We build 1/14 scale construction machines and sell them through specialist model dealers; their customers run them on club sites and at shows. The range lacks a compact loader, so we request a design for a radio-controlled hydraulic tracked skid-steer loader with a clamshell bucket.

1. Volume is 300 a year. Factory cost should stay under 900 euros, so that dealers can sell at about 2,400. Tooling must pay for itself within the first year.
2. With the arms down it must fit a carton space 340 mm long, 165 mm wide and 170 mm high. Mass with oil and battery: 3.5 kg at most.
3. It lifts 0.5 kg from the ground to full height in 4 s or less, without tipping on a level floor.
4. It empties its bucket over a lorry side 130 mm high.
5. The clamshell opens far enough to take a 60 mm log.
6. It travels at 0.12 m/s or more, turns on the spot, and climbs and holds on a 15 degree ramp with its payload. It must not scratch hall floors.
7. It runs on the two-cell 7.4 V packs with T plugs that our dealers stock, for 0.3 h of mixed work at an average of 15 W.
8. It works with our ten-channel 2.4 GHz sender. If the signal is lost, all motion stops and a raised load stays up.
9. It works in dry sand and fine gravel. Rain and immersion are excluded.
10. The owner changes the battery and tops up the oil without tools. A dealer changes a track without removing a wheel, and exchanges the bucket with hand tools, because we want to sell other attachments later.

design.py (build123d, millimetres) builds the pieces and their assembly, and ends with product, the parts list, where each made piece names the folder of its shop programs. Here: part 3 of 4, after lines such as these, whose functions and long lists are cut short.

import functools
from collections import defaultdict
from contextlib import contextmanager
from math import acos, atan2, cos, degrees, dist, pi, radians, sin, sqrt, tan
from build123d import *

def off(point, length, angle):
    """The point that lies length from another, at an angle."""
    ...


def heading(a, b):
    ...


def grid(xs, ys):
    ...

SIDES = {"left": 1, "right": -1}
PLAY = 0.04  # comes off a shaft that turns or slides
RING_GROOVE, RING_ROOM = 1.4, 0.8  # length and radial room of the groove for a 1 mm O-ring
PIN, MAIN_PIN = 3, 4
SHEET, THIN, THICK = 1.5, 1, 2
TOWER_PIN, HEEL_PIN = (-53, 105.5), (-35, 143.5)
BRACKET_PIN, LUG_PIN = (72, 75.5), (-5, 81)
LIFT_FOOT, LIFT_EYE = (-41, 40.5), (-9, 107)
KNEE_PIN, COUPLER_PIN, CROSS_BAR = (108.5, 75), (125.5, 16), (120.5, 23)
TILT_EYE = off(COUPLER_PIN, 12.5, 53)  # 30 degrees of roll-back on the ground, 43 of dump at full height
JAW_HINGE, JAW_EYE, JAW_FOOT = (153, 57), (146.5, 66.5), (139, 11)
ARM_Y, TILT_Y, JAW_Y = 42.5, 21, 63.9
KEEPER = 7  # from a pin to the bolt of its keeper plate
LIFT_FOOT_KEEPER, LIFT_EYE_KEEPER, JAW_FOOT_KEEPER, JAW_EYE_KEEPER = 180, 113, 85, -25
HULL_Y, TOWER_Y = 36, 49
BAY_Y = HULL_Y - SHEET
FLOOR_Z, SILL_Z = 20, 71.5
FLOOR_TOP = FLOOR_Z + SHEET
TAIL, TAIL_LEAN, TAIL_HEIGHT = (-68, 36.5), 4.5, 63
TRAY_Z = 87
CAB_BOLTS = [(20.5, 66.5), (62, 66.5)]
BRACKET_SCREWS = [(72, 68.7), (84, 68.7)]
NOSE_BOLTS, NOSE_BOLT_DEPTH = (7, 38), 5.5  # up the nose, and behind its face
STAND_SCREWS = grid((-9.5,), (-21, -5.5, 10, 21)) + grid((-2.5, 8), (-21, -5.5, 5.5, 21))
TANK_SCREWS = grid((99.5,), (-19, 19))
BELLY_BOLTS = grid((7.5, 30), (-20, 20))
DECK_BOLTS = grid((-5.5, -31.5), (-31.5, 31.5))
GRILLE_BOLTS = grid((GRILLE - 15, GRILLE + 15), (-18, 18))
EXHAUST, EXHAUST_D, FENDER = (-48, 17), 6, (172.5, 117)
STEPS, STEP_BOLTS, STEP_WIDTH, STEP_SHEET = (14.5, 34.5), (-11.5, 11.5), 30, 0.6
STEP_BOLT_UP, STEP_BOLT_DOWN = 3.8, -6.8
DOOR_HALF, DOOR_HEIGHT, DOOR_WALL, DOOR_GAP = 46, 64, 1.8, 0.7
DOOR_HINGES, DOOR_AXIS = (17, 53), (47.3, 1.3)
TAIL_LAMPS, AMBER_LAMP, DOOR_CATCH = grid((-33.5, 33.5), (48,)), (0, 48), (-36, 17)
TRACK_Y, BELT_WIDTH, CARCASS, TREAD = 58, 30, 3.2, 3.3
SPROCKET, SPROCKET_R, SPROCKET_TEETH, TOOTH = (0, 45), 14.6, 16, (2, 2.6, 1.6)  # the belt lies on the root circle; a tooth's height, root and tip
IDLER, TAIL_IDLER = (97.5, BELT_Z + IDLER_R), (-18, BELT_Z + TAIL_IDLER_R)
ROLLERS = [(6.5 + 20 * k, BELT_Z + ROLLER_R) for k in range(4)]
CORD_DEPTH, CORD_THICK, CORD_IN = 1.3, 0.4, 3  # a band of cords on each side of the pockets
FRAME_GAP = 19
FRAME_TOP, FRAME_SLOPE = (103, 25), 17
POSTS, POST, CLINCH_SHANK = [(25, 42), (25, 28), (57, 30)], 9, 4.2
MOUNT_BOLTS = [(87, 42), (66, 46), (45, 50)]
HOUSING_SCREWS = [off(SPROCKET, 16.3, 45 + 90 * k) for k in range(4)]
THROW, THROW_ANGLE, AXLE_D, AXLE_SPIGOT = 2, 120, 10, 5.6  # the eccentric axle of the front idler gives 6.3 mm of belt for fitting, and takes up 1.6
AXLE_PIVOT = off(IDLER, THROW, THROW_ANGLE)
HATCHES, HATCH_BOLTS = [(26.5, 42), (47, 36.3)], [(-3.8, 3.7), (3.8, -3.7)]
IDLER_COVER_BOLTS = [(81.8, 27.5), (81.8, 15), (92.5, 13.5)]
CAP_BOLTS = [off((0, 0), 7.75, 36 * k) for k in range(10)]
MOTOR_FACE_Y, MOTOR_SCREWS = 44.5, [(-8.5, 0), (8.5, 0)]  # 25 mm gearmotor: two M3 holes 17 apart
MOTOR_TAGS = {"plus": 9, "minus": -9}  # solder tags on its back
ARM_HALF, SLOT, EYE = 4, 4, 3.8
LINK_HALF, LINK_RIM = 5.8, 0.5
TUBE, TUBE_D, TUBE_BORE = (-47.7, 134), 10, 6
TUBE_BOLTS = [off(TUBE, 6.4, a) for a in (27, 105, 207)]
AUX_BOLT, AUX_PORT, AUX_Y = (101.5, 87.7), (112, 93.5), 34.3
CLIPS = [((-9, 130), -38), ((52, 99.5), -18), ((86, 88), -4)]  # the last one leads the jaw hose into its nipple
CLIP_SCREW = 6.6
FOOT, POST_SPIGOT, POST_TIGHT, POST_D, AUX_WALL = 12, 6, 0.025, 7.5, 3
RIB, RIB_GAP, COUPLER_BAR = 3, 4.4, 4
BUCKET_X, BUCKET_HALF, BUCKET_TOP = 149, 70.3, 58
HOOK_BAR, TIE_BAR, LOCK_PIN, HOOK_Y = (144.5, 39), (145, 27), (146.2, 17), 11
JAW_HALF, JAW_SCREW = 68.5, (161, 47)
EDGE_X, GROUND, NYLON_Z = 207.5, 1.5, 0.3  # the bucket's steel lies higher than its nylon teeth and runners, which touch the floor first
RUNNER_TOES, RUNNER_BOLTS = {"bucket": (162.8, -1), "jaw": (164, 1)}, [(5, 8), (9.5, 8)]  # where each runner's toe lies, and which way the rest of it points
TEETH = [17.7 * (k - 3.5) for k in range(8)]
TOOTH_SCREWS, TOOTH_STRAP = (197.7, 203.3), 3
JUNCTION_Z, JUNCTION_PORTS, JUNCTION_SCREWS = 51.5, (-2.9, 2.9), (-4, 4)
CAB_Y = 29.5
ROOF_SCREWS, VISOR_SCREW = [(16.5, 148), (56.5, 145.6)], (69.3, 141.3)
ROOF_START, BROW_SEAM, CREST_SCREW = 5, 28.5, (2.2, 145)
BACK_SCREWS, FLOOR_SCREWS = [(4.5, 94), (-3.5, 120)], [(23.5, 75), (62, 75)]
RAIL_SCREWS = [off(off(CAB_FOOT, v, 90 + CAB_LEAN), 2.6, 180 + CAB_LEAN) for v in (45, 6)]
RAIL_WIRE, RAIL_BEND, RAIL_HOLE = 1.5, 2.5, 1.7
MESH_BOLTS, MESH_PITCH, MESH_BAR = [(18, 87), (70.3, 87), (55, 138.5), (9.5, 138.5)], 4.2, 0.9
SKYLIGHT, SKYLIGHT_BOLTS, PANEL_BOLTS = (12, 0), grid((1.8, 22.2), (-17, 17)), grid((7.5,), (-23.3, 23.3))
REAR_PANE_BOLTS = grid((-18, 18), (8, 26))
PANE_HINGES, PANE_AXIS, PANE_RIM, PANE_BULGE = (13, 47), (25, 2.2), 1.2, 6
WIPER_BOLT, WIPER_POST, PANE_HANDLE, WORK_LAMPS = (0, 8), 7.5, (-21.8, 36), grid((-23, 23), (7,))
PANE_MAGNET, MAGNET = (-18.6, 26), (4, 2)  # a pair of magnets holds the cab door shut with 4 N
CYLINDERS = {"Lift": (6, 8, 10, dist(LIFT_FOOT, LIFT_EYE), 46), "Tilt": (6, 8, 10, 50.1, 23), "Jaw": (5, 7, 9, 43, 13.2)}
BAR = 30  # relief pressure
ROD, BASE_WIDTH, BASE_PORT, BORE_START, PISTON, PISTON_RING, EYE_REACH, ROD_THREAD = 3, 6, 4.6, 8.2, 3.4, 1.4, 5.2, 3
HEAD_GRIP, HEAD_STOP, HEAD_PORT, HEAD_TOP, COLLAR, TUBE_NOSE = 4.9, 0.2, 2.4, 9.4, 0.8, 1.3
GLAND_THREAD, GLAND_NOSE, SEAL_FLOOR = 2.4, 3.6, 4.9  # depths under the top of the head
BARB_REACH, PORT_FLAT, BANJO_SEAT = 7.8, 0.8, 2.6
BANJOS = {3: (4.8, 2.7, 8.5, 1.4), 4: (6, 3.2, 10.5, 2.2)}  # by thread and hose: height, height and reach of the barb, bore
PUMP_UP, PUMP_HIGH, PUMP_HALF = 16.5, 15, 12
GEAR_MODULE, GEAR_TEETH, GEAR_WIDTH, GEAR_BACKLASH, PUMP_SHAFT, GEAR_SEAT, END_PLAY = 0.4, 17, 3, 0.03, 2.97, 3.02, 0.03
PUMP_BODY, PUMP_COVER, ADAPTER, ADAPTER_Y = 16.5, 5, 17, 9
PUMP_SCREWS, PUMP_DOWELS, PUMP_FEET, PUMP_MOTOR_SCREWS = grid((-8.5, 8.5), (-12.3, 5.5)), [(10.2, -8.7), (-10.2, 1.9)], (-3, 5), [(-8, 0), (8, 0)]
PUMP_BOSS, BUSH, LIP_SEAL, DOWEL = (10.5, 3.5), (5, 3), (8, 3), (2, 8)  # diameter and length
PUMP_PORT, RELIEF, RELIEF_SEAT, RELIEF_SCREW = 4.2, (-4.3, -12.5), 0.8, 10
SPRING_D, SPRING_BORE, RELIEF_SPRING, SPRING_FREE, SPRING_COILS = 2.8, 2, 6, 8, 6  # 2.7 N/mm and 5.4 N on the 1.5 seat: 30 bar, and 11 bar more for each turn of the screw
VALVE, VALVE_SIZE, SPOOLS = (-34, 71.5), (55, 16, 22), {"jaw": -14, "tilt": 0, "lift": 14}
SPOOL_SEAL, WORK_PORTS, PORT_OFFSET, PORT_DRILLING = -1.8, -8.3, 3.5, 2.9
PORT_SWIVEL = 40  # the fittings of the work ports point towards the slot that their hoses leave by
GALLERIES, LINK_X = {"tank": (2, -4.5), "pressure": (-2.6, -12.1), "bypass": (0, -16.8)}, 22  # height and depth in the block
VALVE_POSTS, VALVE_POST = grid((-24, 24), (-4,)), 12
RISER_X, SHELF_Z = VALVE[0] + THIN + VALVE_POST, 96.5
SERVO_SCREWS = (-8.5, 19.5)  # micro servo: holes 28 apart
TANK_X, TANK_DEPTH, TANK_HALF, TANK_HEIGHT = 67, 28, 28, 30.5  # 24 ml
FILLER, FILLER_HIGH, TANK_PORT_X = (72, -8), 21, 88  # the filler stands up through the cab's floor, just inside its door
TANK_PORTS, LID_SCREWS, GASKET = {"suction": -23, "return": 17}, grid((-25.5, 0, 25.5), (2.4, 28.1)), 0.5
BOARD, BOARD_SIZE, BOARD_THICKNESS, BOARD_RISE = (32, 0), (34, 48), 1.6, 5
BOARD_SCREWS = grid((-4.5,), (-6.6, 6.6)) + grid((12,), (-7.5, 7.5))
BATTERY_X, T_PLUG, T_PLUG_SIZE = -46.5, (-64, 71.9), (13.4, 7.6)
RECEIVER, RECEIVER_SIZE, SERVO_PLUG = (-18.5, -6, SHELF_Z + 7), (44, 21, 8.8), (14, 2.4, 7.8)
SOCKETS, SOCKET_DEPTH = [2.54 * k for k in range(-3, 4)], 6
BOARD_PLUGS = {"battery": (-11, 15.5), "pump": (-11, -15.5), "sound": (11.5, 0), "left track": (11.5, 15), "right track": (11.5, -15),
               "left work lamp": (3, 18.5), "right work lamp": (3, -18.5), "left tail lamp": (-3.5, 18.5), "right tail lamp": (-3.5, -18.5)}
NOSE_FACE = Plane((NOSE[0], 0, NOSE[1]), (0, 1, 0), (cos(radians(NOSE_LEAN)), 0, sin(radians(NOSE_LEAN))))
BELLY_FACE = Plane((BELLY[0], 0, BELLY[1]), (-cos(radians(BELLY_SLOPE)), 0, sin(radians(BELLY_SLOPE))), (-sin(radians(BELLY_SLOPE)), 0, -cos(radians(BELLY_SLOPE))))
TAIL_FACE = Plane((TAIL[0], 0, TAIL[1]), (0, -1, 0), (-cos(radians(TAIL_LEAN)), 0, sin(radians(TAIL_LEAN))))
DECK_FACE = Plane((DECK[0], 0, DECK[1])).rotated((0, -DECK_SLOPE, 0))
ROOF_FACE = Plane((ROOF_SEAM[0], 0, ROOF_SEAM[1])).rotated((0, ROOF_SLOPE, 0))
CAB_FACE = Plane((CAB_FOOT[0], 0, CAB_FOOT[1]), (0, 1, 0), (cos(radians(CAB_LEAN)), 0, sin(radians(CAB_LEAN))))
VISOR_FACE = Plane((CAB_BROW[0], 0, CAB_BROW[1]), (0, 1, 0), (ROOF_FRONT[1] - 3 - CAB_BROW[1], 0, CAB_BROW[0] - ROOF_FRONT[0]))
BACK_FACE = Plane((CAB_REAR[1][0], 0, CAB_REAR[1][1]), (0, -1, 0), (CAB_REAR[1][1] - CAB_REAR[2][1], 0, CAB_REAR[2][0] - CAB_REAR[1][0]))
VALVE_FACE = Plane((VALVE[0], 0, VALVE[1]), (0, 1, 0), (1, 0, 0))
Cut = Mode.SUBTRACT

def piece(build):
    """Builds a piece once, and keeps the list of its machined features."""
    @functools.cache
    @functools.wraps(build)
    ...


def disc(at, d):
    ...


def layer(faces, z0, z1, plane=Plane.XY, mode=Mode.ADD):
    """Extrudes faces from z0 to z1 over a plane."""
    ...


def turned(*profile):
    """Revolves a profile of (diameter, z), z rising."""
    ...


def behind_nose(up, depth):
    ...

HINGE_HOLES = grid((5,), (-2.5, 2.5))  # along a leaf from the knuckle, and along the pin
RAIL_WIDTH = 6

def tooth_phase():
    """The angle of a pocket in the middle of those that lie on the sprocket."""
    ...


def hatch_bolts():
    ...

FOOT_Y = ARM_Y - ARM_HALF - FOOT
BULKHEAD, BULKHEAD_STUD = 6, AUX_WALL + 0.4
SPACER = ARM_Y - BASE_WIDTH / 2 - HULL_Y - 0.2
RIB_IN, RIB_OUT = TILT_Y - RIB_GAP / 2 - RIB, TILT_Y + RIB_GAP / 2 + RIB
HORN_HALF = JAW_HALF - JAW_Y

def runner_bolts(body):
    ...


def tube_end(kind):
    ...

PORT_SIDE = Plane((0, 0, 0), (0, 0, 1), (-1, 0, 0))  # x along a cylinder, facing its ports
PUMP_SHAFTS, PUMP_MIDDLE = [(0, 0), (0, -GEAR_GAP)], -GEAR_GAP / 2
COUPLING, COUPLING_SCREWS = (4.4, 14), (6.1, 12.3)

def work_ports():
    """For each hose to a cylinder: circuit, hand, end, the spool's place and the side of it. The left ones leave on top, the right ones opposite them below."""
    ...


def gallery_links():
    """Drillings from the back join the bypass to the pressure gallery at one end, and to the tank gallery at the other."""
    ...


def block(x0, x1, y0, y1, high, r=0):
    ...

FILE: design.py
@piece
def make_t_plug(length):
    """Half of a two-pole T plug, from the face where the halves meet."""
    wide, high = T_PLUG_SIZE
    return block(-wide / 2, wide / 2, -high / 2, high / 2, length, 0.6)


@piece
def make_speaker():
    with BuildPart() as part:
        turned((14, 0), (14, 3), (23, 4.5), (23, 6))
        layer(disc((0, 0), 20), 5.4, 6, mode=Cut)
    return part.part


# ---------------------------------------------------------------- Places, in the order of assembly

UP, DOWN, AHEAD, BACK = (0, 0, 1), (0, 0, -1), (1, 0, 0), (-1, 0, 0)
places, bodies, joins, order = defaultdict(list), {"frame": []}, [], []
step_lists, named, ports = [order], {}, {}
joints, loops, couples, drives = [], [], [], []


def numbers(v):
    return [round(c, 4) for c in v]


def at(p, y):
    return Vector(p[0], y, p[1])


def pointing(angle):
    return at(off((0, 0), 1, angle), 0)


def side(y, p=(0, 0), angle=0):
    """The place of a piece that is drawn in the side view."""
    return Plane(at(p, y), pointing(angle), (0, -1, 0)).location


def out(p, y, s, angle=0, way=1):
    """A place at y on the side s, with z outward."""
    return Plane(at(p, s * y), pointing(angle), (0, s * way, 0)).location


def on(base, points, z=0, flip=False):
    base = base.location if isinstance(base, Plane) else base
    return [base * Pos(*p, z) * Rot(180 * flip, 0, 0) for p in points]


def way_of(place, v=UP):
    return (place * Pos(*v)).position - place.position


def place(name, spots, body="frame"):
    copies = []
    for spot in spots if isinstance(spots, list) else [spots]:
        places[name].append(spot.location if isinstance(spot, Plane) else spot)
        copies.append(f"{name}-{len(places[name])}")
    bodies.setdefault(body, []).extend(copies)
    return copies


def step(copies, way=None, travel=30, **how):
    if way is not None and step_lists[-1]:
        how.update({"from": numbers(way), "travel": travel})
    step_lists[-1].append({"put": copies, **how})


def put(name, spots, body="frame", way=None, travel=30, join=None, to=(), **how):
    """Places copies of a piece and puts them on in one step, by default along their own z."""
    copies = place(name, spots, body)
    step(copies, None if how else way_of(places[name][-1]) if way is None else way, travel, **how)
    joins.extend([copy, other, join] for copy in copies for other in ([to] if isinstance(to, str) else to))
    return copies[0]


def screw(name, spots, body="frame", travel=9, sealed_to=()):
    return put(name, spots, body, travel=travel, join="glue", to=sealed_to)


@contextmanager
def aside(name, way=None, travel=60, **how):
    """What is put inside this block is built aside, then put on as one."""
    step_lists.append([])
    yield
    steps = step_lists.pop()
    step_lists[-1].append({"group": name, "steps": steps})
    step(["@" + name], way, travel, **how)


def hinge(name, parent, point, axis=(0, -1, 0), moves=None, **more):
    joints.append({"name": name, "type": "hinge", "on": parent, "moves": moves or name, "at": numbers(point), "axis": numbers(axis), **more})


def pinned(a, b, point):
    loops.append({"between": [a, b], "at": numbers(point), "axis": [0, 1, 0]})


def banjo(name, seat, turn=0, body="frame", size=3):
    """A swivel fitting on its hollow bolt; its hose leaves along the seat's x, turned."""
    spot, kind, (high, barb, reach, _) = seat * Rot(0, 0, turn), "Banjo" if size == 3 else "Suction banjo", BANJOS[size]
    step(place(kind, spot, body) + place(kind + " bolt", spot * Pos(0, 0, high), body), way_of(spot), 8)
    ports[name] = (body, (spot * Pos(reach, 0, barb)).position, way_of(spot, AHEAD))


def nipple(name, seat, body="frame"):
    screw("Hose nipple", seat, body, 6)
    ports[name] = (body, (seat * Pos(0, 0, BARB_REACH)).position, way_of(seat))


def keeper_pin(name, pin, y, s, angle, body, travel, way=1):
    spot = out(pin, y, s, angle, way)
    with aside(f"{name} {len(places[name]) + 1}".lower(), way_of(spot), travel):
        put("Keeper", spot * Pos(0, 0, THIN / 2), body, join="solder", to=put(name, spot, body), travel=5)  # silver-bearing soft solder
    screw("Hex bolt M1.6x2.5", spot * Pos(KEEPER, 0, THIN), body)


def cylinder(kind, hand, foot, eye, y, parent, driven, turns, way, travel):
    """Builds a cylinder aside and puts it on; turns: of its head, its base fitting and its head fitting."""
    bore, tube, head, shut, stroke = CYLINDERS[kind]
    name, size = f"{hand} {kind.lower()}", "Small" if bore == 5 else "Large"
    barrel, rod, length = name + " barrel", name + " rod", dist(foot, eye)
    axis = pointing(heading(foot, eye))
    base = Plane(at(foot, y), pointing(heading(foot, eye) - 90), axis).location
    piston, top = base * Pos(0, 0, BORE_START + length - shut), base * Pos(0, 0, tube_end(kind)) * Rot(0, 0, turns[0])
    with aside(name + " cylinder", way, travel):
        fixed = put(f"{kind} barrel", base, barrel)
        with aside(name + " piston", axis, stroke + 10):
            plunger = put(f"{size} piston", piston, rod)
            put("O-ring 4x1" if bore == 6 else "O-ring 3.2x1", piston * Pos(0, 0, PISTON_RING), rod, travel=5)
            moving = screw(f"{kind} rod", piston * Pos(0, 0, PISTON), rod, 6, plunger)
        put(f"O-ring {tube - 1}x1", top * Pos(0, 0, RING_GROOVE / 2 - HEAD_GRIP), barrel, travel=45)
        screw(f"{size} cylinder head", top, barrel, 45, fixed)
        put("Rod seal", top * Pos(0, 0, HEAD_TOP - (GLAND_NOSE + SEAL_FLOOR) / 2), barrel, travel=30)
        put("Gland", top * Pos(0, 0, HEAD_TOP), barrel, travel=25)
        put("Rod eye", base * Pos(0, 0, length) * Rot(90, 0, 0), rod, axis, 6, "glue", moving)
        banjo(name + " base", base * PORT_SIDE.location * Pos(BASE_PORT, 0, tube / 2 - PORT_FLAT), turns[1], barrel)
        banjo(name + " head", top * PORT_SIDE.location * Pos(HEAD_PORT, 0, head / 2 - PORT_FLAT), turns[2], barrel)
    hinge(barrel, parent, at(foot, y))
    joints.append({"name": name, "type": "slide", "on": barrel, "moves": rod, "at": numbers(at(foot, y)), "axis": numbers(axis), "range": [round(shut - length, 2), round(shut + stroke - length, 2)]})
    pinned(rod, driven, at(eye, y))
    force = BAR / 10 * pi * (bore ** 2 - (kind != "Lift") * ROD ** 2) / 4  # tilt and jaw raise their loads by pulling
    drives.append({"joint": name, "by": [fixed, moving], "rated": round(0.85 * force), "peak": round(force), "speed": {"Lift": 15, "Tilt": 15, "Jaw": 12}[kind]})


def lay_out_hull():
    floor = put("Floor", Location())
    sides = []
    for hand, s in SIDES.items():
        with aside(f"{hand} hull side", (0, s, 0), 30):
            sides.append(put("Hull side", side(s * (HULL_Y - SHEET / 2)), join="weld", to=floor))  # TIG, all through the hull
            put("Clinch nut M3", [out(p, BAY_Y, s, way=-1) for p in POSTS], travel=5, join="press", to=sides[-1])
        if s > 0:
            tray = put("Battery tray", Pos(0, 0, TRAY_Z + THIN / 2), way=(0, -1, 0), travel=40)
    joins.extend([tray, wall, "weld"] for wall in sides)
    named["rear frame"] = put("Rear frame", TAIL_FACE.offset(-SHEET / 2), join="weld", to=sides)
    for s, wall in zip(SIDES.values(), sides):
        put("Deck rail", Pos(0, s * (BAY_Y - RAIL_WIDTH / 2), 0), join="weld", to=wall, path=[[0, -3 * s, 0], [0, 0, 45]])
        fender = put("Fender", side(s * (HULL_Y + TOWER_Y) / 2), way=(0, s, 0), join="weld", to=wall)
        shelf = put("Shelf", Pos(0, s * HULL_Y, SILL_Z - SHEET / 2) * Rot(90 - 90 * s, 0, 0), way=(0, s, 0), join="weld", to=wall)
        tower = put("Tower plate", side(s * (TOWER_Y + SHEET / 2)), way=(0, s, 0), join="weld", to=[fender, shelf, named["rear frame"]])
        put("Tower foot", Pos(0, s * HULL_Y, TAIL[1] - THIN / 2) * Rot(90 - 90 * s, 0, 0), way=DOWN, join="weld", to=[wall, tower])
    sill = put("Rear sill", DECK_FACE.offset(-THIN - SHEET / 2), join="weld", to=sides)
    put("Exhaust", on(DECK_FACE, [EXHAUST], -THIN), join="weld", to=sill)
    for hand, s in SIDES.items():
        put(f"{hand.title()} link bracket", side(s * ARM_Y), way=(0, s, 0))
        screw("Cap screw M2x5", [out(p, BAY_Y, s, way=-1) for p in BRACKET_SCREWS])


def lay_out_pump():
    origin = BELLY_FACE.from_local_coords((PUMP_UP, 0, -SHEET - PUMP_HIGH))
    line = lambda y, way=1: Plane(origin + Vector(0, y, 0), BELLY_FACE.x_dir * way, (0, way, 0)).location
    start = ADAPTER_Y - ADAPTER
    face, left, right = start - PUMP_BODY, (0, 1, 0), (0, -1, 0)
    adapter, body, gears = line(start), line(face, -1), []
    set_screw = lambda z, r: screw("Set screw M2x2", adapter * Pos(0, r + 2, z) * Rot(-90, 0, 0), "pump", 12)
    with aside("pump", path=[[10, 0, 15], [65, 0, 0], [0, 0, 90]]):
        motor = place("Pump motor stator", line(ADAPTER_Y)) + place("Pump motor rotor", line(ADAPTER_Y), "pump")
        step(motor)
        put("Pump coupling", adapter, "pump", right, 12)
        set_screw(COUPLING_SCREWS[1], 1.5)
        put("Pump adapter", adapter, way=right, travel=20)
        screw("Cap screw M2x6", on(adapter, PUMP_MOTOR_SCREWS, ADAPTER - 3, True), travel=20)
        with aside("pump body", right, 12):
            housing = put("Pump body", body)
            put("Pump bush", on(body, PUMP_SHAFTS, -GEAR_WIDTH - END_PLAY - BUSH[1]), travel=10, join="press", to=housing)
            put("Pump dowel", on(body, PUMP_DOWELS, -DOWEL[1] / 2), travel=10, join="press", to=housing)
            put("Shaft seal", line(start + PUMP_BOSS[1], -1), way=left, travel=6, join="press", to=housing)
        for name, wheel_body, p in (("Pump drive shaft", "pump", PUMP_SHAFTS[0]), ("Pump idler shaft", "pump idler", PUMP_SHAFTS[1])):
            with aside(name.lower(), right, 30):
                shaft = put(name, line(face + GEAR_WIDTH + END_PLAY / 2, -1) * Pos(*p), wheel_body)
                gears.append(put("Pump gear", line(face + END_PLAY / 2) * Pos(*p) * Rot(0, 0, -90), wheel_body, right, 8, "press", shaft))
            hinge(wheel_body, "frame", (adapter * Pos(*p)).position, left)
        set_screw(COUPLING_SCREWS[0], PUMP_SHAFT / 2)
        with aside("pump cover", right, 10):
            cover = put("Pump cover", line(face))
            put("Pump bush", on(line(face), PUMP_SHAFTS, -BUSH[1]), travel=6, join="press", to=cover)
            put("O-ring 16x1.5", line(face - 0.58) * Pos(0, PUMP_MIDDLE), travel=5)
        screw("Cap screw M2x25", on(line(face - PUMP_COVER + 2, -1), PUMP_SCREWS), travel=30)
        relief, ball = body * Pos(0, *RELIEF) * Rot(0, -90, 0), 1 - RELIEF_SEAT
        put("Relief ball", relief * Pos(0, 0, ball), travel=15)
        put("Relief spring", relief * Pos(0, 0, ball + 0.75), travel=15)
        screw("Relief screw", relief * Pos(0, 0, ball + 0.75 + RELIEF_SPRING + RELIEF_SCREW), travel=12)  # set against a gauge; the dome nut locks and seals it
        put("Sealing washer", relief * Pos(0, 0, PUMP_HALF), travel=8)
        screw("Dome nut M4", relief * Pos(0, 0, PUMP_HALF + 1))
        for name, way, turn, size in (("pump inlet", -1, 60, 4), ("pump outlet", 1, 90, 3)):
            banjo(name, body * Pos(PUMP_HALF * way, PUMP_MIDDLE, -PUMP_PORT) * Rot(0, 90 * way, 0), turn, size=size)
    screw("Button screw M2.5x5", on(BELLY_FACE, [(PUMP_UP + u, ADAPTER_Y - ADAPTER / 2) for u in PUMP_FEET]))
    put("Belly cover", BELLY_FACE, travel=10)
    screw("Hex bolt M2x4", on(BELLY_FACE, BELLY_BOLTS, 2.7))
    couples.append({"follows": "pump idler", "drive": "pump", "ratio": -1, "between": gears[::-1]})
    drives.append({"joint": "pump", "by": motor, "rated": 0.03, "peak": 0.1, "speed": 18000})  # 51 mm3 a turn: about 100 ml a minute at full pressure
    ports["pump motor"] = ("frame", (line(ADAPTER_Y) * Pos(-6, 12, 3)).position, way_of(adapter, (-0.45, 0.9, 0)))


def lay_out_valve():
    valve, (wide, high, deep) = VALVE_FACE.location, VALVE_SIZE
    with aside("valve", path=[[62, 0, 0.3], [0, 0, 90]]):
        put("Valve block", valve)
        for name, y in SPOOLS.items():
            with aside(name + " spool", AHEAD, 24):
                put("Spool", valve * Pos(y, 0), name + " spool")
                put("O-ring 6x1", valve * Pos(y, 0, SPOOL_SEAL), name + " spool", travel=8)
        put("Spool keeper", valve * Pos(0, 0, THIN / 2), travel=8)
        screw("Valve post", on(valve, VALVE_POSTS, THIN))
        put("Valve stand", Location(), way=AHEAD, travel=10)
        screw("Cap screw M3x6", on(valve, VALVE_POSTS, THIN + VALVE_POST + SHEET))
        for name, y in SPOOLS.items():
            seat = Plane((RISER_X + SHEET, y, VALVE[1]), (0, -1, 0), BACK).location
            servo = place("Servo", seat) + place("Servo spline", seat * Pos(0, 0, 4.1), name + " spool")
            with aside(name + " servo", AHEAD, 18):
                step(servo)
                put("Servo hub", valve * Pos(y, 0), name + " spool", BACK, 6, "press", servo[1])
            screw("Cap screw M2x4", on(seat, grid((0,), SERVO_SCREWS), -2.5, True))
            hinge(name + " spool", "frame", (VALVE[0], y, VALVE[1]), AHEAD, range=[-45, 45])
            drives.append({"joint": name + " spool", "by": servo, "rated": 0.08, "peak": 0.2, "speed": 500})
            ports[name + " servo"] = ("frame", Vector(RISER_X + 16, y, VALVE[1] + 16.9), Vector(UP))
        for name, hand, end, y, way in work_ports():
            s = SIDES[hand]
            banjo(f"valve {hand} {name} {end}", valve * Pos(y + way * PORT_OFFSET, s * high / 2, WORK_PORTS) * Rot(-90 * s, 0, 0), 90 * s - PORT_SWIVEL)
        for way, fed, turn in ((-1, "pressure", -30), (1, "tank", -115)):
            mouths = {name: valve * Pos(way * wide / 2, *p) * Rot(0, 90 * way, 0) for name, p in GALLERIES.items()}
            screw("Blanking plug", [mouth for name, mouth in mouths.items() if name != fed])
            banjo("valve " + fed, mouths[fed], turn)
        screw("Blanking plug", on(valve, [mouth for mouth, _ in gallery_links()], -deep, True))
    screw("Button screw M2.5x3", on(Plane.XY, STAND_SCREWS, FLOOR_Z, True))


def lay_out_tank_and_electrics():
    tank, top = Plane((TANK_X, 0, FLOOR_TOP), (0, 1, 0), AHEAD).location, FLOOR_TOP + TANK_HEIGHT
    with aside("tank", UP, 60):
        put("Tank", tank)
        put("Tank gasket", tank * Pos(0, 0, -GASKET / 2), way=BACK)
        lid = put("Tank lid", tank * Pos(0, 0, -GASKET - THICK / 2), way=BACK)
        screw("Cap screw M2x6", on(tank, LID_SCREWS, -GASKET - THICK, True))
        put("Filler plug", Pos(*FILLER, top), travel=9)
        for name, y in TANK_PORTS.items():
            banjo("tank " + name, Pos(TANK_PORT_X, y, top), 180, size=4 if name == "suction" else 3)
    screw("Button screw M2.5x5", on(Plane.XY, TANK_SCREWS, FLOOR_Z, True))
    board = Pos(*BOARD, FLOOR_TOP + BOARD_RISE)
    for name, y in (("Speaker", 13), ("Sound module", -13)):
        with aside(name.lower(), path=[[0, 0, 12], [35, 0, 0], [0, 0, 60]]):
            pad = put("Foam pad", Pos(-2, y, FLOOR_TOP + SHEET), join="glue", to="Valve stand-1")
            put(name, Pos(-2, y, FLOOR_TOP + SHEET + THIN), join="glue", to=pad)
    put("Track controller", on(tank, grid((-11.7, 11.7), (TANK_HEIGHT / 2,)), -GASKET - THICK, True), join="glue", to=lid, path=[[-3, 0, 0], [0, 0, 50]])
    put("Board tray", Pos(*BOARD, FLOOR_TOP), travel=60, join="glue", to="Floor-1")
    put("Power board", board, travel=60)
    screw("Trim screw 2x6", on(board, BOARD_SCREWS, BOARD_THICKNESS))
    controller = put("Pump controller", Pos(RECEIVER[0], 0, SHELF_Z) * Rot(0, 0, 90), join="glue", to="Valve stand-1")
    radio = Pos(*RECEIVER) * Rot(0, 0, 90)
    with aside("receiver", path=[[0, 2, 0.2], [0, 0, 30]]):
        receiver = put("Receiver", radio, join="glue", to=controller)
        plugs = on(radio * Plane.YZ.offset(RECEIVER_SIZE[0] / 2 - SOCKET_DEPTH).location, grid(SOCKETS, (RECEIVER_SIZE[2] / 2,)))
        for plug in plugs:
            put("Servo plug", plug, travel=10, join="press", to=receiver)
    for name, plug in zip(("left track", "right track", "sound", "jaw", "tilt", "lift", "pump")[::-1], plugs):
        ports[name + " socket"] = ("frame", (plug * Pos(0, 0, SERVO_PLUG[0])).position, way_of(plug))


def lay_out_track(hand, s):
    outward, inner, outer = (0, s, 0), TRACK_Y - FRAME_GAP / 2, TRACK_Y + FRAME_GAP / 2
    mount, sprocket, idler = HULL_Y + THICK, f"{hand} track", f"{hand} front idler"
    wheels = {}
    put("Mount plate", side(s * (HULL_Y + THICK / 2)), way=outward)
    screw("Hex bolt M2x4", [out(p, mount, s) for p in MOUNT_BOLTS])
    screw("Standoff", [out(p, mount, s) for p in POSTS])
    hub = out(SPROCKET, TRACK_Y, s, tooth_phase())
    with aside(f"{hand} drive", outward, 45):
        put("Drive housing", out(SPROCKET, mount, s))
        motor = place("Gearmotor", out(SPROCKET, MOTOR_FACE_Y, s)) + place("Gearmotor shaft", hub * Pos(0, 0, MOTOR_FACE_Y - TRACK_Y), sprocket)
        step(motor, (0, -s, 0), 30)
        screw("Countersunk screw M3x6", on(out(SPROCKET, mount + 9.5, s), MOTOR_SCREWS), travel=18)
    screw("Cap screw M2x6", [out(p, mount + 2, s) for p in HOUSING_SCREWS], travel=15)
    with aside(f"{hand} sprocket", outward, 25):
        driver = put("Sprocket", hub, sprocket)
        for z in (-6, -9.5):
            rings = place("Bearing inner ring", hub * Pos(0, 0, z)) + place("Bearing outer ring", hub * Pos(0, 0, z), sprocket)
            step(rings, (0, -s, 0), 10)
            joins.append([rings[1], driver, "press"])
    screw("Set screw M2x6", hub * Pos(0, 7.5, 4) * Rot(-90, 0, 0), sprocket)
    put("Hub cap", hub * Pos(0, 0, 8), sprocket)
    screw("Hex bolt M1.6x4", on(hub, CAP_BOLTS, 9.5), sprocket)
    put("Inner frame", side(s * (inner - SHEET / 2)), way=outward)
    screw("Cap screw M3x6", [out(p, inner, s) for p in POSTS])
    with aside(idler, outward):
        put("Idler axle", out(IDLER, TRACK_Y, s, THROW_ANGLE))
        wheels[idler] = put("Front idler", out(IDLER, TRACK_Y, s), idler, travel=22), IDLER
    for k, p in enumerate([TAIL_IDLER] + ROLLERS):
        name = f"{hand} roller {k}" if k else f"{hand} rear idler"
        with aside(name, outward):
            wheels[name] = put("Roller" if k else "Rear idler", out(p, TRACK_Y, s), name), p
            put("Axle bush", out(p, TRACK_Y, s), travel=22)
    with aside(f"{hand} outer frame", outward):
        frame = put("Outer frame", side(s * (outer + SHEET / 2)))
        slope = Plane(at(off(FRAME_TOP, THIN / 2, -90 - FRAME_SLOPE), s * outer), pointing(180 - FRAME_SLOPE), pointing(90 - FRAME_SLOPE) * s)
        put("Frame top", slope, way=(0, -s, 0), join="weld", to=frame)
    screw("Hex bolt M3x25", [out(p, outer + SHEET, s) for p in [TAIL_IDLER] + ROLLERS], travel=28)
    screw("Thin nut M3", [out(p, inner - SHEET, s, way=-1) for p in [TAIL_IDLER] + ROLLERS], travel=5)
    with aside(f"{hand} belt", in_place="wound"):  # walked onto the wheels with the idler turned back
        cords = place("Belt cord", [side(s * TRACK_Y + y) for y in (-CORD_IN, BELT_WIDTH / 2)])
        step(cords)
        belt = put("Track belt", side(s * TRACK_Y), join="overmould", to=cords, in_place="poured")
    screw("Cap screw M2x20", out(AXLE_PIVOT, outer + SHEET - 2.3, s), travel=22)
    put("Hatch cover", [side(s * (outer + SHEET + THIN / 2), p, -FRAME_SLOPE) for p in HATCHES], way=outward)
    put("Idler cover", side(s * (outer + SHEET + THIN / 2)), way=outward)
    screw("Hex bolt M1.6x2.5", [out(p, outer + SHEET + THIN, s) for p in hatch_bolts() + IDLER_COVER_BOLTS])
    hinge(sprocket, "frame", at(SPROCKET, s * TRACK_Y), (0, 1, 0))
    for name, (copy, p) in wheels.items():
        hinge(name, "frame", at(p, s * TRACK_Y), (0, 1, 0))
        couples.append({"follows": name, "drive": sprocket, "between": [copy, driver], "belt": belt})
    drives.append({"joint": sprocket, "by": motor, "rated": 0.15, "peak": 0.4, "speed": 540})
    for pole, x in MOTOR_TAGS.items():
        ports[f"{hand} motor {pole}"] = ("frame", at((SPROCKET[0] + x, SPROCKET[1]), s * 2.5), pointing(45))


def lay_out_covers():
    with aside("nose", NOSE_FACE.z_dir, 30):
        put("Nose plate", Location())
        for name, v in (("Step stay", STEP_BOLT_DOWN), ("Step", STEP_BOLT_UP)):
            put(name, on(NOSE_FACE, grid((0,), STEPS)), way=AHEAD)
            screw("Hex bolt M1.6x2.5", on(NOSE_FACE, grid(STEP_BOLTS, [up + v for up in STEPS]), STEP_SHEET), travel=4)
    for s in SIDES.values():
        screw("Hex bolt M2x3", [out(behind_nose(v, NOSE_BOLT_DEPTH), HULL_Y, s) for v in NOSE_BOLTS], travel=5)
    with aside("deck", DECK_FACE.z_dir, 20):
        put("Deck plate", DECK_FACE.offset(-THIN / 2))
        put("Louvre", DECK_FACE)
        put("Grille frame", DECK_FACE)
        screw("Hex bolt M1.6x4", on(DECK_FACE, GRILLE_BOLTS, 2.8))
    screw("Hex bolt M2x3", on(DECK_FACE, DECK_BOLTS))


def lay_out_cab():
    skin, cab = CAB_Y + THICK, CAB_FACE.location
    with aside("cab", (0.3, 0, 1), 90):
        put("Seat", Location())
        put("Cab side", side(skin - THICK / 2), way=(0, 1, 0))
        with aside("cab back", BACK):
            put("Cab back", Location())
            put("Rear pane", BACK_FACE.offset(0.4))
            screw("Trim screw 1.6x4", on(BACK_FACE, REAR_PANE_BOLTS, 0.8))
        with aside("cab front", AHEAD):
            front = put("Cab front", Location())
            put("LED", on(VISOR_FACE, WORK_LAMPS, -6.2), way=-VISOR_FACE.z_dir, travel=15, join="glue", to=front)
            put("Work lens", on(VISOR_FACE, WORK_LAMPS, -1), join="glue", to=front)
            magnets = [put("Door magnet", on(cab, [PANE_MAGNET], -MAGNET[1]), join="glue", to=front)]
            with aside("cab door", CAB_FACE.z_dir, 15):
                pane = put("Door pane", cab, "cab door")
                magnets.append(put("Door magnet", on(cab, [PANE_MAGNET]), "cab door", -CAB_FACE.z_dir, join="glue", to=pane))
                put("Door handle", on(cab, [PANE_HANDLE], PANE_RIM), "cab door", join="glue", to=pane)
                put("Wiper", cab * Pos(0, 0, WIPER_POST + 0.3), "cab door")
                screw("Trim screw 1.6x4", on(cab, [WIPER_BOLT], WIPER_POST + 0.6), "cab door")
            for h in PANE_HINGES:
                pin = cab * Pos(PANE_AXIS[0], h, PANE_AXIS[1]) * Rot(-90, 0, 0)
                leaves = place("Cab hinge fixed leaf", pin) + place("Cab hinge moving leaf", pin * Rot(0, 0, 180), "cab door")
                step(leaves, CAB_FACE.z_dir, 10)
                joins.extend([[leaves[0], front, "glue"], [leaves[1], pane, "glue"]])
        with aside("roof", UP):
            put("Roof", Location())
            put("Skylight pane", ROOF_FACE.offset(-1.2))
            put("Roof panel", ROOF_FACE.offset(-0.4))
            screw("Trim screw 2x6", on(ROOF_FACE, PANEL_BOLTS))
            put("Skylight grid", ROOF_FACE.offset(0.3))
            screw("Trim screw 1.6x5", on(ROOF_FACE, SKYLIGHT_BOLTS, 0.6))
        put("Cab side", side(THICK / 2 - skin))
        for s in SIDES.values():
            screw("Trim screw 2x6", [out(p, skin, s) for p in ROOF_SCREWS])
            screw("Trim screw 1.6x5", [out(p, skin, s) for p in [VISOR_SCREW, CREST_SCREW] + BACK_SCREWS + FLOOR_SCREWS])
            put("Cab mesh", side(s * (skin + 0.25)), way=(0, s, 0))
            screw("Hex bolt M1.6x2.5", [out(p, skin + 0.5, s) for p in MESH_BOLTS])
            put("Grab rail", side(s * (skin + 0.2 * RAIL_WIRE)), way=(0, s, 0))
            screw("Trim screw 1.6x6", [out(p, skin + 0.4 * RAIL_WIRE, s) for p in RAIL_SCREWS])
    for s in SIDES.values():
        screw("Trim screw 2x6", [out(p, HULL_Y, s) for p in CAB_BOLTS])
    hinge("cab door", "frame", (cab * Pos(PANE_AXIS[0], 0, PANE_AXIS[1])).position, CAB_FACE.y_dir, range=[0, 91], holds_by=magnets[::-1])

def lay_out_arms():
    face, back = ARM_Y + ARM_HALF, ARM_Y - ARM_HALF
    with aside("rear links", UP, 30):
        tube = put("Cross tube", side(0, TUBE), "rear links")
        for s in SIDES.values():
            put("Rear link", side(s * ARM_Y), "rear links", (0, s, 0), 20, "press", tube)
            put("Tube cap", side(s * (ARM_Y + LINK_HALF + THIN / 2)), "rear links", (0, s, 0))
            screw("Hex bolt M1.6x4", [out(p, ARM_Y + LINK_HALF + THIN, s) for p in TUBE_BOLTS], "rear links")
    hinge("rear links", "frame", at(TOWER_PIN, 0))
    hinge("arms", "rear links", at(HEEL_PIN, 0))

    def main_pin(name, pin, y, s, body, angle, reach):
        put("Washer M4", out(pin, y + 0.05, s), body, travel=5)
        screw(name, out(pin, y + 0.85, s), body, 20)
        screw("Set screw M3x3", Plane(at(off(pin, reach, angle), s * ARM_Y), z_dir=pointing(angle)), body, 6)

    def link_pin(pin, s, body, angle):
        screw("Link pin", out(pin, face + 0.05, s), body, 12)
        screw("Set screw M2x2", Plane(at(off(pin, (PIN - PLAY) / 2 + 2, angle), s * ARM_Y), z_dir=pointing(angle)), body, 6)

    lie, reach = heading(LUG_PIN, BRACKET_PIN), (MAIN_PIN - PLAY) / 2 + 3
    for hand, s in SIDES.items():
        main_pin("Tower pin", TOWER_PIN, TOWER_Y + SHEET, s, "rear links", -10, reach)
        put("Forward link", side(s * ARM_Y, LUG_PIN, lie), f"{hand} link", UP)
        link_pin(BRACKET_PIN, s, f"{hand} link", lie + 90)
        hinge(f"{hand} link", "frame", at(BRACKET_PIN, s * ARM_Y))
        pinned(f"{hand} link", "arms", at(LUG_PIN, s * ARM_Y))
        cylinder("Lift", hand, LIFT_FOOT, LIFT_EYE, s * ARM_Y, "frame", "arms", (0, 0, 180), pointing(heading(LIFT_FOOT, LIFT_EYE) + 6), 80)
        put("Eye spacer", [out(LIFT_FOOT, y, s) for y in (HULL_Y + 0.1, TOWER_Y - 0.1 - SPACER)], way=(-0.5, 0, -1), travel=12)
        keeper_pin("Lift foot pin", LIFT_FOOT, TOWER_Y + SHEET, s, LIFT_FOOT_KEEPER, "frame", 20)
    with aside("arms", pointing(heading(LIFT_FOOT, LIFT_EYE)), 150):
        put("Cross bar", side(0, CROSS_BAR), "arms")
        for hand, s in SIDES.items():
            inward = (0, -s, 0)
            put("Arm foot", side(s * (FOOT_Y + FOOT / 2)), "arms", (0, s, 0))
            with aside(f"{hand} arm", (0, s, 0)):
                arm = put(f"{hand.title()} arm", side(s * ARM_Y), "arms")
                for p, angle in CLIPS:
                    clip = Plane(at(p, s * back), pointing(angle) * s, inward).location
                    put("Hose clip", clip, "arms")
                    screw("Cap screw M1.6x4", clip * Pos(0, CLIP_SCREW, 1.4), "arms")
                with aside(f"{hand} auxiliary fitting", inward):
                    bracket = put(f"{hand.title()} aux bracket", side(s * back), "arms")
                    port = Plane(at(AUX_PORT, s * AUX_Y), (0, s, 0), AHEAD).location
                    screw("Bulkhead", port, "arms", sealed_to=bracket)
                    nipple(f"{hand} aux in", port * Pos(0, 0, -BULKHEAD_STUD) * Rot(180, 0, 0), "arms")
                    banjo(f"{hand} aux out", port * Pos(0, 0, BULKHEAD), -20 * s, "arms")
                screw("Hex bolt M2x9", out(AUX_BOLT, face - 1.5, s), "arms", 12)
                put("Tilt post", out(KNEE_PIN, back, s, way=-1), "arms", travel=12, join="press", to=arm)
                put("Washer M3", out(KNEE_PIN, face - 1.5, s), "arms", travel=5)
                screw("Hex bolt M3x5", out(KNEE_PIN, face - 1, s), "arms")
                cylinder("Tilt", hand, KNEE_PIN, TILT_EYE, s * TILT_Y, "arms", "bucket", (180, 140 * s, 180), inward, 14)
                put("Washer M2", out(KNEE_PIN, TILT_Y - BASE_WIDTH / 2 - 0.1, s, way=-1), "arms", travel=6)
                screw("Nut M2", out(KNEE_PIN, TILT_Y - BASE_WIDTH / 2 - 0.4, s, way=-1), "arms")
            screw("Cap screw M2.5x20", out(CROSS_BAR, face - 3, s), "arms", 25)
    for hand, s in SIDES.items():
        main_pin("Heel pin", HEEL_PIN, ARM_Y + LINK_HALF, s, "arms", 90, reach)
        link_pin(LUG_PIN, s, f"{hand} link", lie - 90)  # its set screw is reached with the arms raised
        keeper_pin("Lift eye pin", LIFT_EYE, face, s, LIFT_EYE_KEEPER, "arms", 12)


def fit_runner(body, face, s):
    x, way = RUNNER_TOES[body]
    put("Runner", Plane(at((x, NYLON_Z), s * (face + THICK / 2)), (way, 0, 0), (0, -way, 0)), body, (0, s, 0))
    screw("Hex bolt M1.6x3", [out(p, face + THICK, s) for p in runner_bolts(body)], body)


def lay_out_bucket():
    with aside("coupler", (1, 0, -0.3), 30):
        web = put("Coupler plate", Plane(at((131.5, 17.5), 0), pointing(41), pointing(131)), "bucket")
        ribs = [put("Inner rib", side(s * (RIB_IN + RIB / 2)), "bucket", (0, s, 0), join="weld", to=web) for s in SIDES.values()]
        bars = [put("Coupler bar", side(0, p), "bucket", travel=60, join="weld", to=ribs) for p in (HOOK_BAR, TIE_BAR)]
        for s in SIDES.values():
            put("Outer rib", side(s * (RIB_OUT - RIB / 2)), "bucket", (0, s, 0), join="weld", to=bars)
    for s, inner in zip(SIDES.values(), ribs):
        screw("Coupler pin", out(COUPLER_PIN, ARM_Y + ARM_HALF - 1.9, s), "bucket", 33, inner)
        screw("Tilt eye pin", out(TILT_EYE, RIB_OUT + 0.1, s), "bucket", 14, inner)
    hinge("bucket", "arms", at(COUPLER_PIN, 0))
    hinge("jaw", "bucket", at(JAW_HINGE, 0))
    wall, lug_y = JAW_HALF + SHEET, JAW_Y - BASE_WIDTH / 2 - 0.2 - THICK / 2
    with aside("bucket", path=[[0, 0, 4.4], [50, 0, 0]]):
        back = put("Bucket back", Location(), "bucket")
        for s in SIDES.values():
            for name, y in (("Bucket hook", HOOK_Y), ("Lock lug", TILT_Y), ("Cylinder lug", lug_y)):
                put(name, side(s * y), "bucket", BACK, join="weld", to=back)
            put("Bucket cheek", side(s * (BUCKET_HALF + THICK / 2)), "bucket", (0, s, 0), join="weld", to=back)
        for s in SIDES.values():
            fit_runner("bucket", BUCKET_HALF + THICK, s)
        junction = Plane((BUCKET_X, 0, JUNCTION_Z), (0, -1, 0), BACK).location
        with aside("junction", BACK):
            put("Junction block", junction, "bucket")
            for end, v, feed in zip(("base", "head"), JUNCTION_PORTS, (1, -1)):
                for hand, s in SIDES.items():
                    nipple(f"junction {hand} {end}", junction * Pos(-6.5 * s, v, 4) * Rot(0, -90 * s, 0), "bucket")
                banjo(f"junction {end}", junction * Pos(0, v, 7.5), 90 + 90 * feed, "bucket")
        screw("Hex bolt M1.6x3", on(junction, grid(JUNCTION_SCREWS, (0,)), -SHEET, True), "bucket")
        with aside("jaw", (1, 0, 0.3), 40):
            floor = put("Jaw floor", Pos(0, 0, GROUND + SHEET / 2), "jaw")
            for s in SIDES.values():
                cheek = put("Jaw side", side(s * (JAW_HALF + SHEET / 2)), "jaw", (0, s, 0), join="weld", to=floor)
                put("Side cutter", side(s * (wall + THICK / 2)), "jaw", (0, s, 0), join="weld", to=cheek)
            put("Tooth", [side(y) for y in TEETH], "jaw", UP)
            screw("Cap screw M1.6x3", on(Plane.XY, grid(TOOTH_SCREWS, TEETH), GROUND + 2 * SHEET), "jaw")
            for s in SIDES.values():
                named["horn", s] = put("Jaw horn", side(s * JAW_Y), "jaw", (0, -s, 0))
                screw("Cap screw M2x6", out(JAW_SCREW, wall, s), "jaw")
                fit_runner("jaw", wall, s)
        for hand, s in SIDES.items():
            screw("Jaw hinge pin", out(JAW_HINGE, BUCKET_HALF + THICK + 0.1, s), "jaw", 12, named["horn", s])
            cylinder("Jaw", hand, JAW_FOOT, JAW_EYE, s * JAW_Y, "bucket", "jaw", (0, -90 * s, -90 * s), BACK, 30)
            put("Eye spacer", out(JAW_FOOT, BUCKET_HALF - 0.05 - SPACER, s), "bucket", DOWN, 12)
            keeper_pin("Jaw foot pin", JAW_FOOT, BUCKET_HALF + THICK, s, JAW_FOOT_KEEPER, "bucket", 18)
            keeper_pin("Jaw eye pin", JAW_EYE, JAW_Y - HORN_HALF, s, JAW_EYE_KEEPER, "jaw", 14, -1)
    for s in SIDES.values():
        screw("Lock pin", out(LOCK_PIN, RIB_OUT + 0.1, s), "bucket", 60)


def lay_out_door():
    tray = Pos(BATTERY_X, 0, TRAY_Z + THIN) * Rot(0, 0, 90)
    put("Battery buffer", on(DECK_FACE, [(-45.5, 0)], -THIN - SHEET, True), travel=8, join="glue", to="Rear sill-1")
    pad = put("Battery pad", tray, way=BACK, travel=40, join="glue", to="Battery tray-1")
    with aside("battery", BACK, 40):
        pack = put("Battery", tray * Pos(0, 0, THIN), join="rests", to=pad)  # also pinched by the foam strip above it
        put("Pull tab", Plane((BATTERY_X - 14, -7, TRAY_Z + 3), BACK, (0, 1, 0)), way=BACK, join="glue", to=pack)
    plug = Plane(at(T_PLUG, 0), UP, (0, -1, 0)).location
    step(place("Supply plug", plug) + place("Battery plug", plug * Rot(180, 0, 0)), BACK)
    door = TAIL_FACE.location
    pins = [door * Pos(DOOR_AXIS[0], h, DOOR_AXIS[1]) for h in DOOR_HINGES]
    for pin in pins:
        fixed = pin * Plane((0, 0, 0), (-1, 0, 0), (0, -1, 0)).location
        step(place("Door hinge fixed leaf", fixed) + place("Door hinge moving leaf", pin * Plane((0, 0, 0), UP, (0, 1, 0)).location, "rear door"), TAIL_FACE.z_dir)
        screw("Hex bolt M1.6x2.5", on(pin, [(-u, v) for u, v in HINGE_HOLES], -0.8))
    with aside("rear door", TAIL_FACE.z_dir):
        shell = put("Rear door", door, "rear door")
        put("LED", on(door, TAIL_LAMPS, 10 - DOOR_WALL), "rear door", -TAIL_FACE.z_dir, join="glue", to=shell)
        for name, spots in (("Lamp bezel", TAIL_LAMPS), ("Tail lens", TAIL_LAMPS), ("Amber lens", [AMBER_LAMP])):
            put(name, on(door, spots, 12), "rear door", join="glue", to=shell)
        catch = put("Door catch", on(door, [DOOR_CATCH]), "rear door", -TAIL_FACE.z_dir)
        screw("Hex bolt M1.6x4", on(door * Pos(*DOOR_CATCH), grid((0,), (-2.5, 2.5)), 12), "rear door")
    screw("Trim screw 1.6x5", [pin * Pos(-0.8, v, u) * Rot(0, 90, 0) for pin in pins for u, v in HINGE_HOLES], "rear door")
    hinge("rear door", "frame", pins[0].position, TAIL_FACE.y_dir, range=[0, 115], holds_by=[catch, named["rear frame"]])


def lay_out():
    lay_out_hull()
    lay_out_pump()
    lay_out_valve()
    lay_out_tank_and_electrics()
    lay_out_covers()
    for hand, s in SIDES.items():
        lay_out_track(hand, s)
    lay_out_cab()
    lay_out_arms()
    lay_out_bucket()
    lay_out_door()


def copies(name, shape):
    return [spot * shape for spot in places[name]]


def line(d, finish, start, *between):
    """A hose or wire from a port through points (x, y, z) or (body, x, y, z) to a port."""
    *between, end = between
    first, last = [ports[p] if isinstance(p, str) else (p[0], Vector(p[1]), Vector(p[2])) for p in (start, end)]
    stations = [first, *[(p[0], Vector(p[1:])) if len(p) == 4 else ("frame", Vector(p)) for p in between], last]
    ways = [first[2], *[((b[1] - a[1]).normalized() + (c[1] - b[1]).normalized()) for a, b, c in zip(stations, stations[1:], stations[2:])], -last[2]]
    return {"d": d, "finish": finish, "through": [[p[0], numbers(p[1]), numbers(way.normalized())] for p, way in zip(stations, ways)]}


def cores(d, colours, *way):
    """The cores of one lead, side by side."""
    lead = line(d, "", *way)["through"]
    across, beside = Vector(0.3, 1, 0.2), []
    for _, _, run in lead:
        across = (across - Vector(run) * across.dot(Vector(run))).normalized()
        beside.append(across * d)
    shifted = lambda k: [[body, numbers(Vector(p) + side_step * (k - (len(colours) - 1) / 2)), run] for (body, p, run), side_step in zip(lead, beside)]
    return [{"d": d, "finish": f"{colour} plastic", "through": shifted(k)} for k, colour in enumerate(colours)]


def hoses():
    hose = lambda *way: line(3, "black plastic", *way)
    lines = [line(4, "black plastic", "tank suction", (63.5, -27.5, 53.5), (45, -29, 40), (20, -29.5, 27), (-7.5, -30.5, 28.5), (-25.5, -32, 52.5), (-32.5, -32, 58.5), (-41.5, -31, 60.5), (-48, -29, 58.5), "pump inlet"),
             hose("pump outlet", (-24, -22, 47.5), (-27, -26.5, 56.5), "valve pressure"),
             hose("valve tank", (-24, 31, 49), (-17, 30.5, 32), (-4, 30, 25), (20, 29, 27), (45, 27, 42), (63, 20, 55), "tank return")]
    # From the valve round behind it, out by the slot in the hull side and on into the tower, with the slack that the raised arms draw out
    to_tower = {"left lift base": [(-55, 24.5, 82), (-55.5, 31.5, 79), (-50, 39, 74.5), ("left lift barrel", -40.5, 42, 64.5)],
                "left lift head": [(-53, 30, 81), (-52, 37, 80), (-46.5, 42.5, 80), ("left lift barrel", -32.5, 44, 82)],
                "left tilt head": [(-62.5, 18.5, 77), (-62, 27.5, 68.5), (-51.5, 34.5, 65), (-42.5, 38.5, 72), (-39, 40, 90.5)],
                "left tilt base": [(-58, 13.5, 83.5), (-60, 20.5, 80.5), (-55.5, 32.5, 68.5), (-48.5, 43.5, 69), (-42, 47.5, 79)],
                "left jaw base": [(-59.5, 1, 82.5), (-62.5, 13, 83.5), (-59.5, 23.5, 85.5), (-49.5, 37.5, 84), (-45.5, 43.5, 89)],
                "right lift base": [(-60, -2, 61.5), (-63.5, -11, 66), (-58, -28, 82), (-51, -36.5, 81), ("right lift barrel", -40, -43, 66)],
                "right lift head": [(-57.5, -8, 57), (-57.5, -19.5, 55.5), (-53.5, -28.5, 58), (-47.5, -35.5, 64), (-38.5, -40, 72.5)],
                "right tilt head": [(-63, -16.5, 63.5), (-66, -23, 67.5), (-63, -29, 72.5), (-43, -38, 77.5), (-38.5, -41, 85)],
                "right tilt base": [(-62.5, -13, 60), (-63.5, -22.5, 61), (-54, -34.5, 67.5), (-48.5, -43.5, 76), (-43.5, -44, 88)],
                "right jaw head": [(-53.5, -31.5, 63), (-49.5, -44.5, 70), (-44.5, -47.5, 81.5)]}
    for hand, s in SIDES.items():
        from_valve = lambda port: (f"valve {hand} {port}", *to_tower[f"{hand} {port}"])

        def up_arm(k):
            """Up behind the lift cylinder, in a bow that takes up the arm's 23 mm of travel, and along the arm under its clips."""
            clipped = [("arms", *at(off(off(p, 3.1 * (k - 1), angle + 90), run, angle), s * (ARM_Y - ARM_HALF - 1.6))) for p, angle in CLIPS for run in (-3, 3)]
            rise = [(-39 - 2.5 * k, s * (39.5 + 3 * k), 99.5), (-39 - 2.5 * k, s * (38 + 2.5 * k), 110 - k / 2)]
            bow = [("rear links", -34 - 3.5 * k, s * (36.5 - 1.5 * k), 127.5 + k / 2), ("arms", -27, s * (36.5 - k / 2), 132.5 + 4 * k), ("arms", -21 + k / 2, s * 36.5, 133 + 4 * k)]
            between = lambda x, z: ("arms", x, s * 36.6, z + 3.2 * (k - 1))
            return *rise, *bow, *clipped[:2], between(20, 110.5), *clipped[2:4], between(77, 89), *clipped[4:]

        lines += [hose(*from_valve("lift base"), f"{hand} lift base"),
                  hose(*from_valve("lift head"), f"{hand} lift head"),
                  hose(*from_valve("tilt head"), *up_arm(0), ("arms", 98, s * 36, 81), ("arms", 107.5, s * 29.5, 64), f"{hand} tilt head"),
                  hose(*from_valve("tilt base"), *up_arm(1), ("arms", 97.5, s * 34, 87), ("arms", 108.5, s * 31, 84), f"{hand} tilt base"),
                  hose(*from_valve("jaw base" if s > 0 else "jaw head"), *up_arm(2), f"{hand} aux in"),
                  hose(f"{hand} aux out", ("arms", 118, s * 56, 85), ("arms", 116, s * 66, 63), ("bucket", 121, s * 62, 40), ("bucket", 129, s * 47, 36), ("bucket", 135, s * 28, 49 - 3 * s), "junction " + ("base" if s > 0 else "head")),
                  hose(f"junction {hand} head", ("bucket", 144, s * 28, 52), ("bucket", 139, s * 43, 42), f"{hand} jaw head"),
                  hose(f"junction {hand} base", ("bucket", 144, s * 28, 44), ("bucket", 138, s * 40, 26), f"{hand} jaw base")]
    return lines


def wires():
    top, foot = FLOOR_TOP + BOARD_RISE + BOARD_THICKNESS, FLOOR_TOP + SHEET + THIN + 3
    plug = lambda name: ("frame", (BOARD[0] + BOARD_PLUGS[name][0], BOARD[1] + BOARD_PLUGS[name][1], top + 2), UP)
    down = lambda y: [(0.5, 22.5, 85), (3, (y + 22) / 2, 77), (6, y, 69), (14, y, 60)]
    power, drive, light = [lambda *way, d=d: cores(d, ("red", "black"), *way) for d in (2.4, 1.4, 0.8)]
    signal = lambda *way: cores(0.7, ("orange", "red", "brown"), *way)

    def receiver(name):
        """Out of the receiver's end, and down past the shelf."""
        x = ports[name + " socket"][1].X
        return name + " socket", (x + 1, 30.5, 103), (x / 2 - 2, 30.5, 94), (-5, 25, 91)

    lines = [*power(("frame", (BATTERY_X - 14, 18, 94), BACK), (-68, 21, 91), (-70, 22, 78), ("frame", at(T_PLUG, 14), (0, 1, 0))),
             *power(("frame", at(T_PLUG, -7), (0, -1, 0)), (-69, -15, 69), (-69, -21, 78), (-58, -23.5, 83), (-33, -23.5, 83), (-21, -31.3, 78), (-9, -31, 67), (6, -17, 61), (16, 2, 57), (20, 13, 47), plug("battery")),
             *power(plug("pump"), (18, -18, 52), (2, -28, 68), (-10, -31.5, 86), (-14, -29.5, 98.5), ("frame", (-17, -21, SHELF_Z + 3.5), (0, -1, 0))),
             *cores(1.9, ("red", "yellow", "black"), ("frame", (-26, 21, SHELF_Z + 3.5), (0, 1, 0)), (-27, 30, 96), (-27, 31, 82), (-26.5, 31, 68), (-27, 21, 60), "pump motor"),
             *signal("pump socket", (-10, 30, 105), (-11, 29, 100.5), ("frame", (-12, 21, SHELF_Z + 3), (0, 1, 0))),
             *signal(*receiver("sound"), *down(-7), (17, -7, 46), (15, -9, 33), ("frame", (11, -10, foot), AHEAD)),
             *light(("frame", (-2, -5, foot), (0, 1, 0)), (-2, 0, foot - 1), ("frame", (-2, 6, foot - 1.5), (0, -1, 0))),
             *drive(plug("sound"), (40, -3, 47), (22, -6, 49), (15, -19, 38), ("frame", (11, -18, foot), AHEAD))]
    for name, y in SPOOLS.items():
        lines += signal(*receiver(name), (-3, y + 4, 93), name + " servo")
    for (hand, s), lamp, tail_lamp in zip(SIDES.items(), WORK_LAMPS[::-1], TAIL_LAMPS):
        controller = lambda y, z: ("frame", (TANK_X - GASKET - THICK - 6, s * y, z), BACK)
        # Both tail lamp leads cross to the door beside its hinges, upright and in a slack bow; the left one is taped on along the door's top.
        to_door = [(16, -12 + 2 * s, 56), (-3, -13 + 2 * s, 60), (-21, -18 + s, 53), (-36, -29, 53 + s), (-50, -32, 52 + s), (-61, -28, 48 + s), (-70, -27, 52 + s), ("rear door", -71, -37 + s, 62), ("rear door", -68.5, -38 + s, 74)]
        across = [("rear door", -68.5, -27, 92), ("rear door", -68, -15, 95.5), ("rear door", -68, 22, 95.5)] * (s > 0)
        lines += [*drive(plug(f"{hand} track"), (48, s * 17, 42), controller(19, 40)),
                  line(1.4, "red plastic", controller(5.7, 42), (45, s * 6.7, 50), (28, s * 5.7, 50), f"{hand} motor plus"),
                  line(1.4, "black plastic", controller(4.3, 42), (45, s * 5.2, 50), (28, s * 4, 50.5), (10, s * 1.5, 51), f"{hand} motor minus"),
                  *signal(*receiver(f"{hand} track"), *down(s * 22), (42, s * 20, 50), controller(12, 43)),
                  *light(plug(f"{hand} work lamp"), (52, s * 23, 58), (76, s * 26, 61), (74, s * 26.5, 76), (60, s * 27, 120), (54, s * 22, 136), ("frame", VISOR_FACE.from_local_coords((*lamp, -9.5)), (-1, 0, 0))),
                  *light(plug(f"{hand} tail lamp"), *to_door, *across, ("rear door", TAIL_FACE.from_local_coords((*tail_lamp, 5.5)), (0, 0, s)))]
    return lines
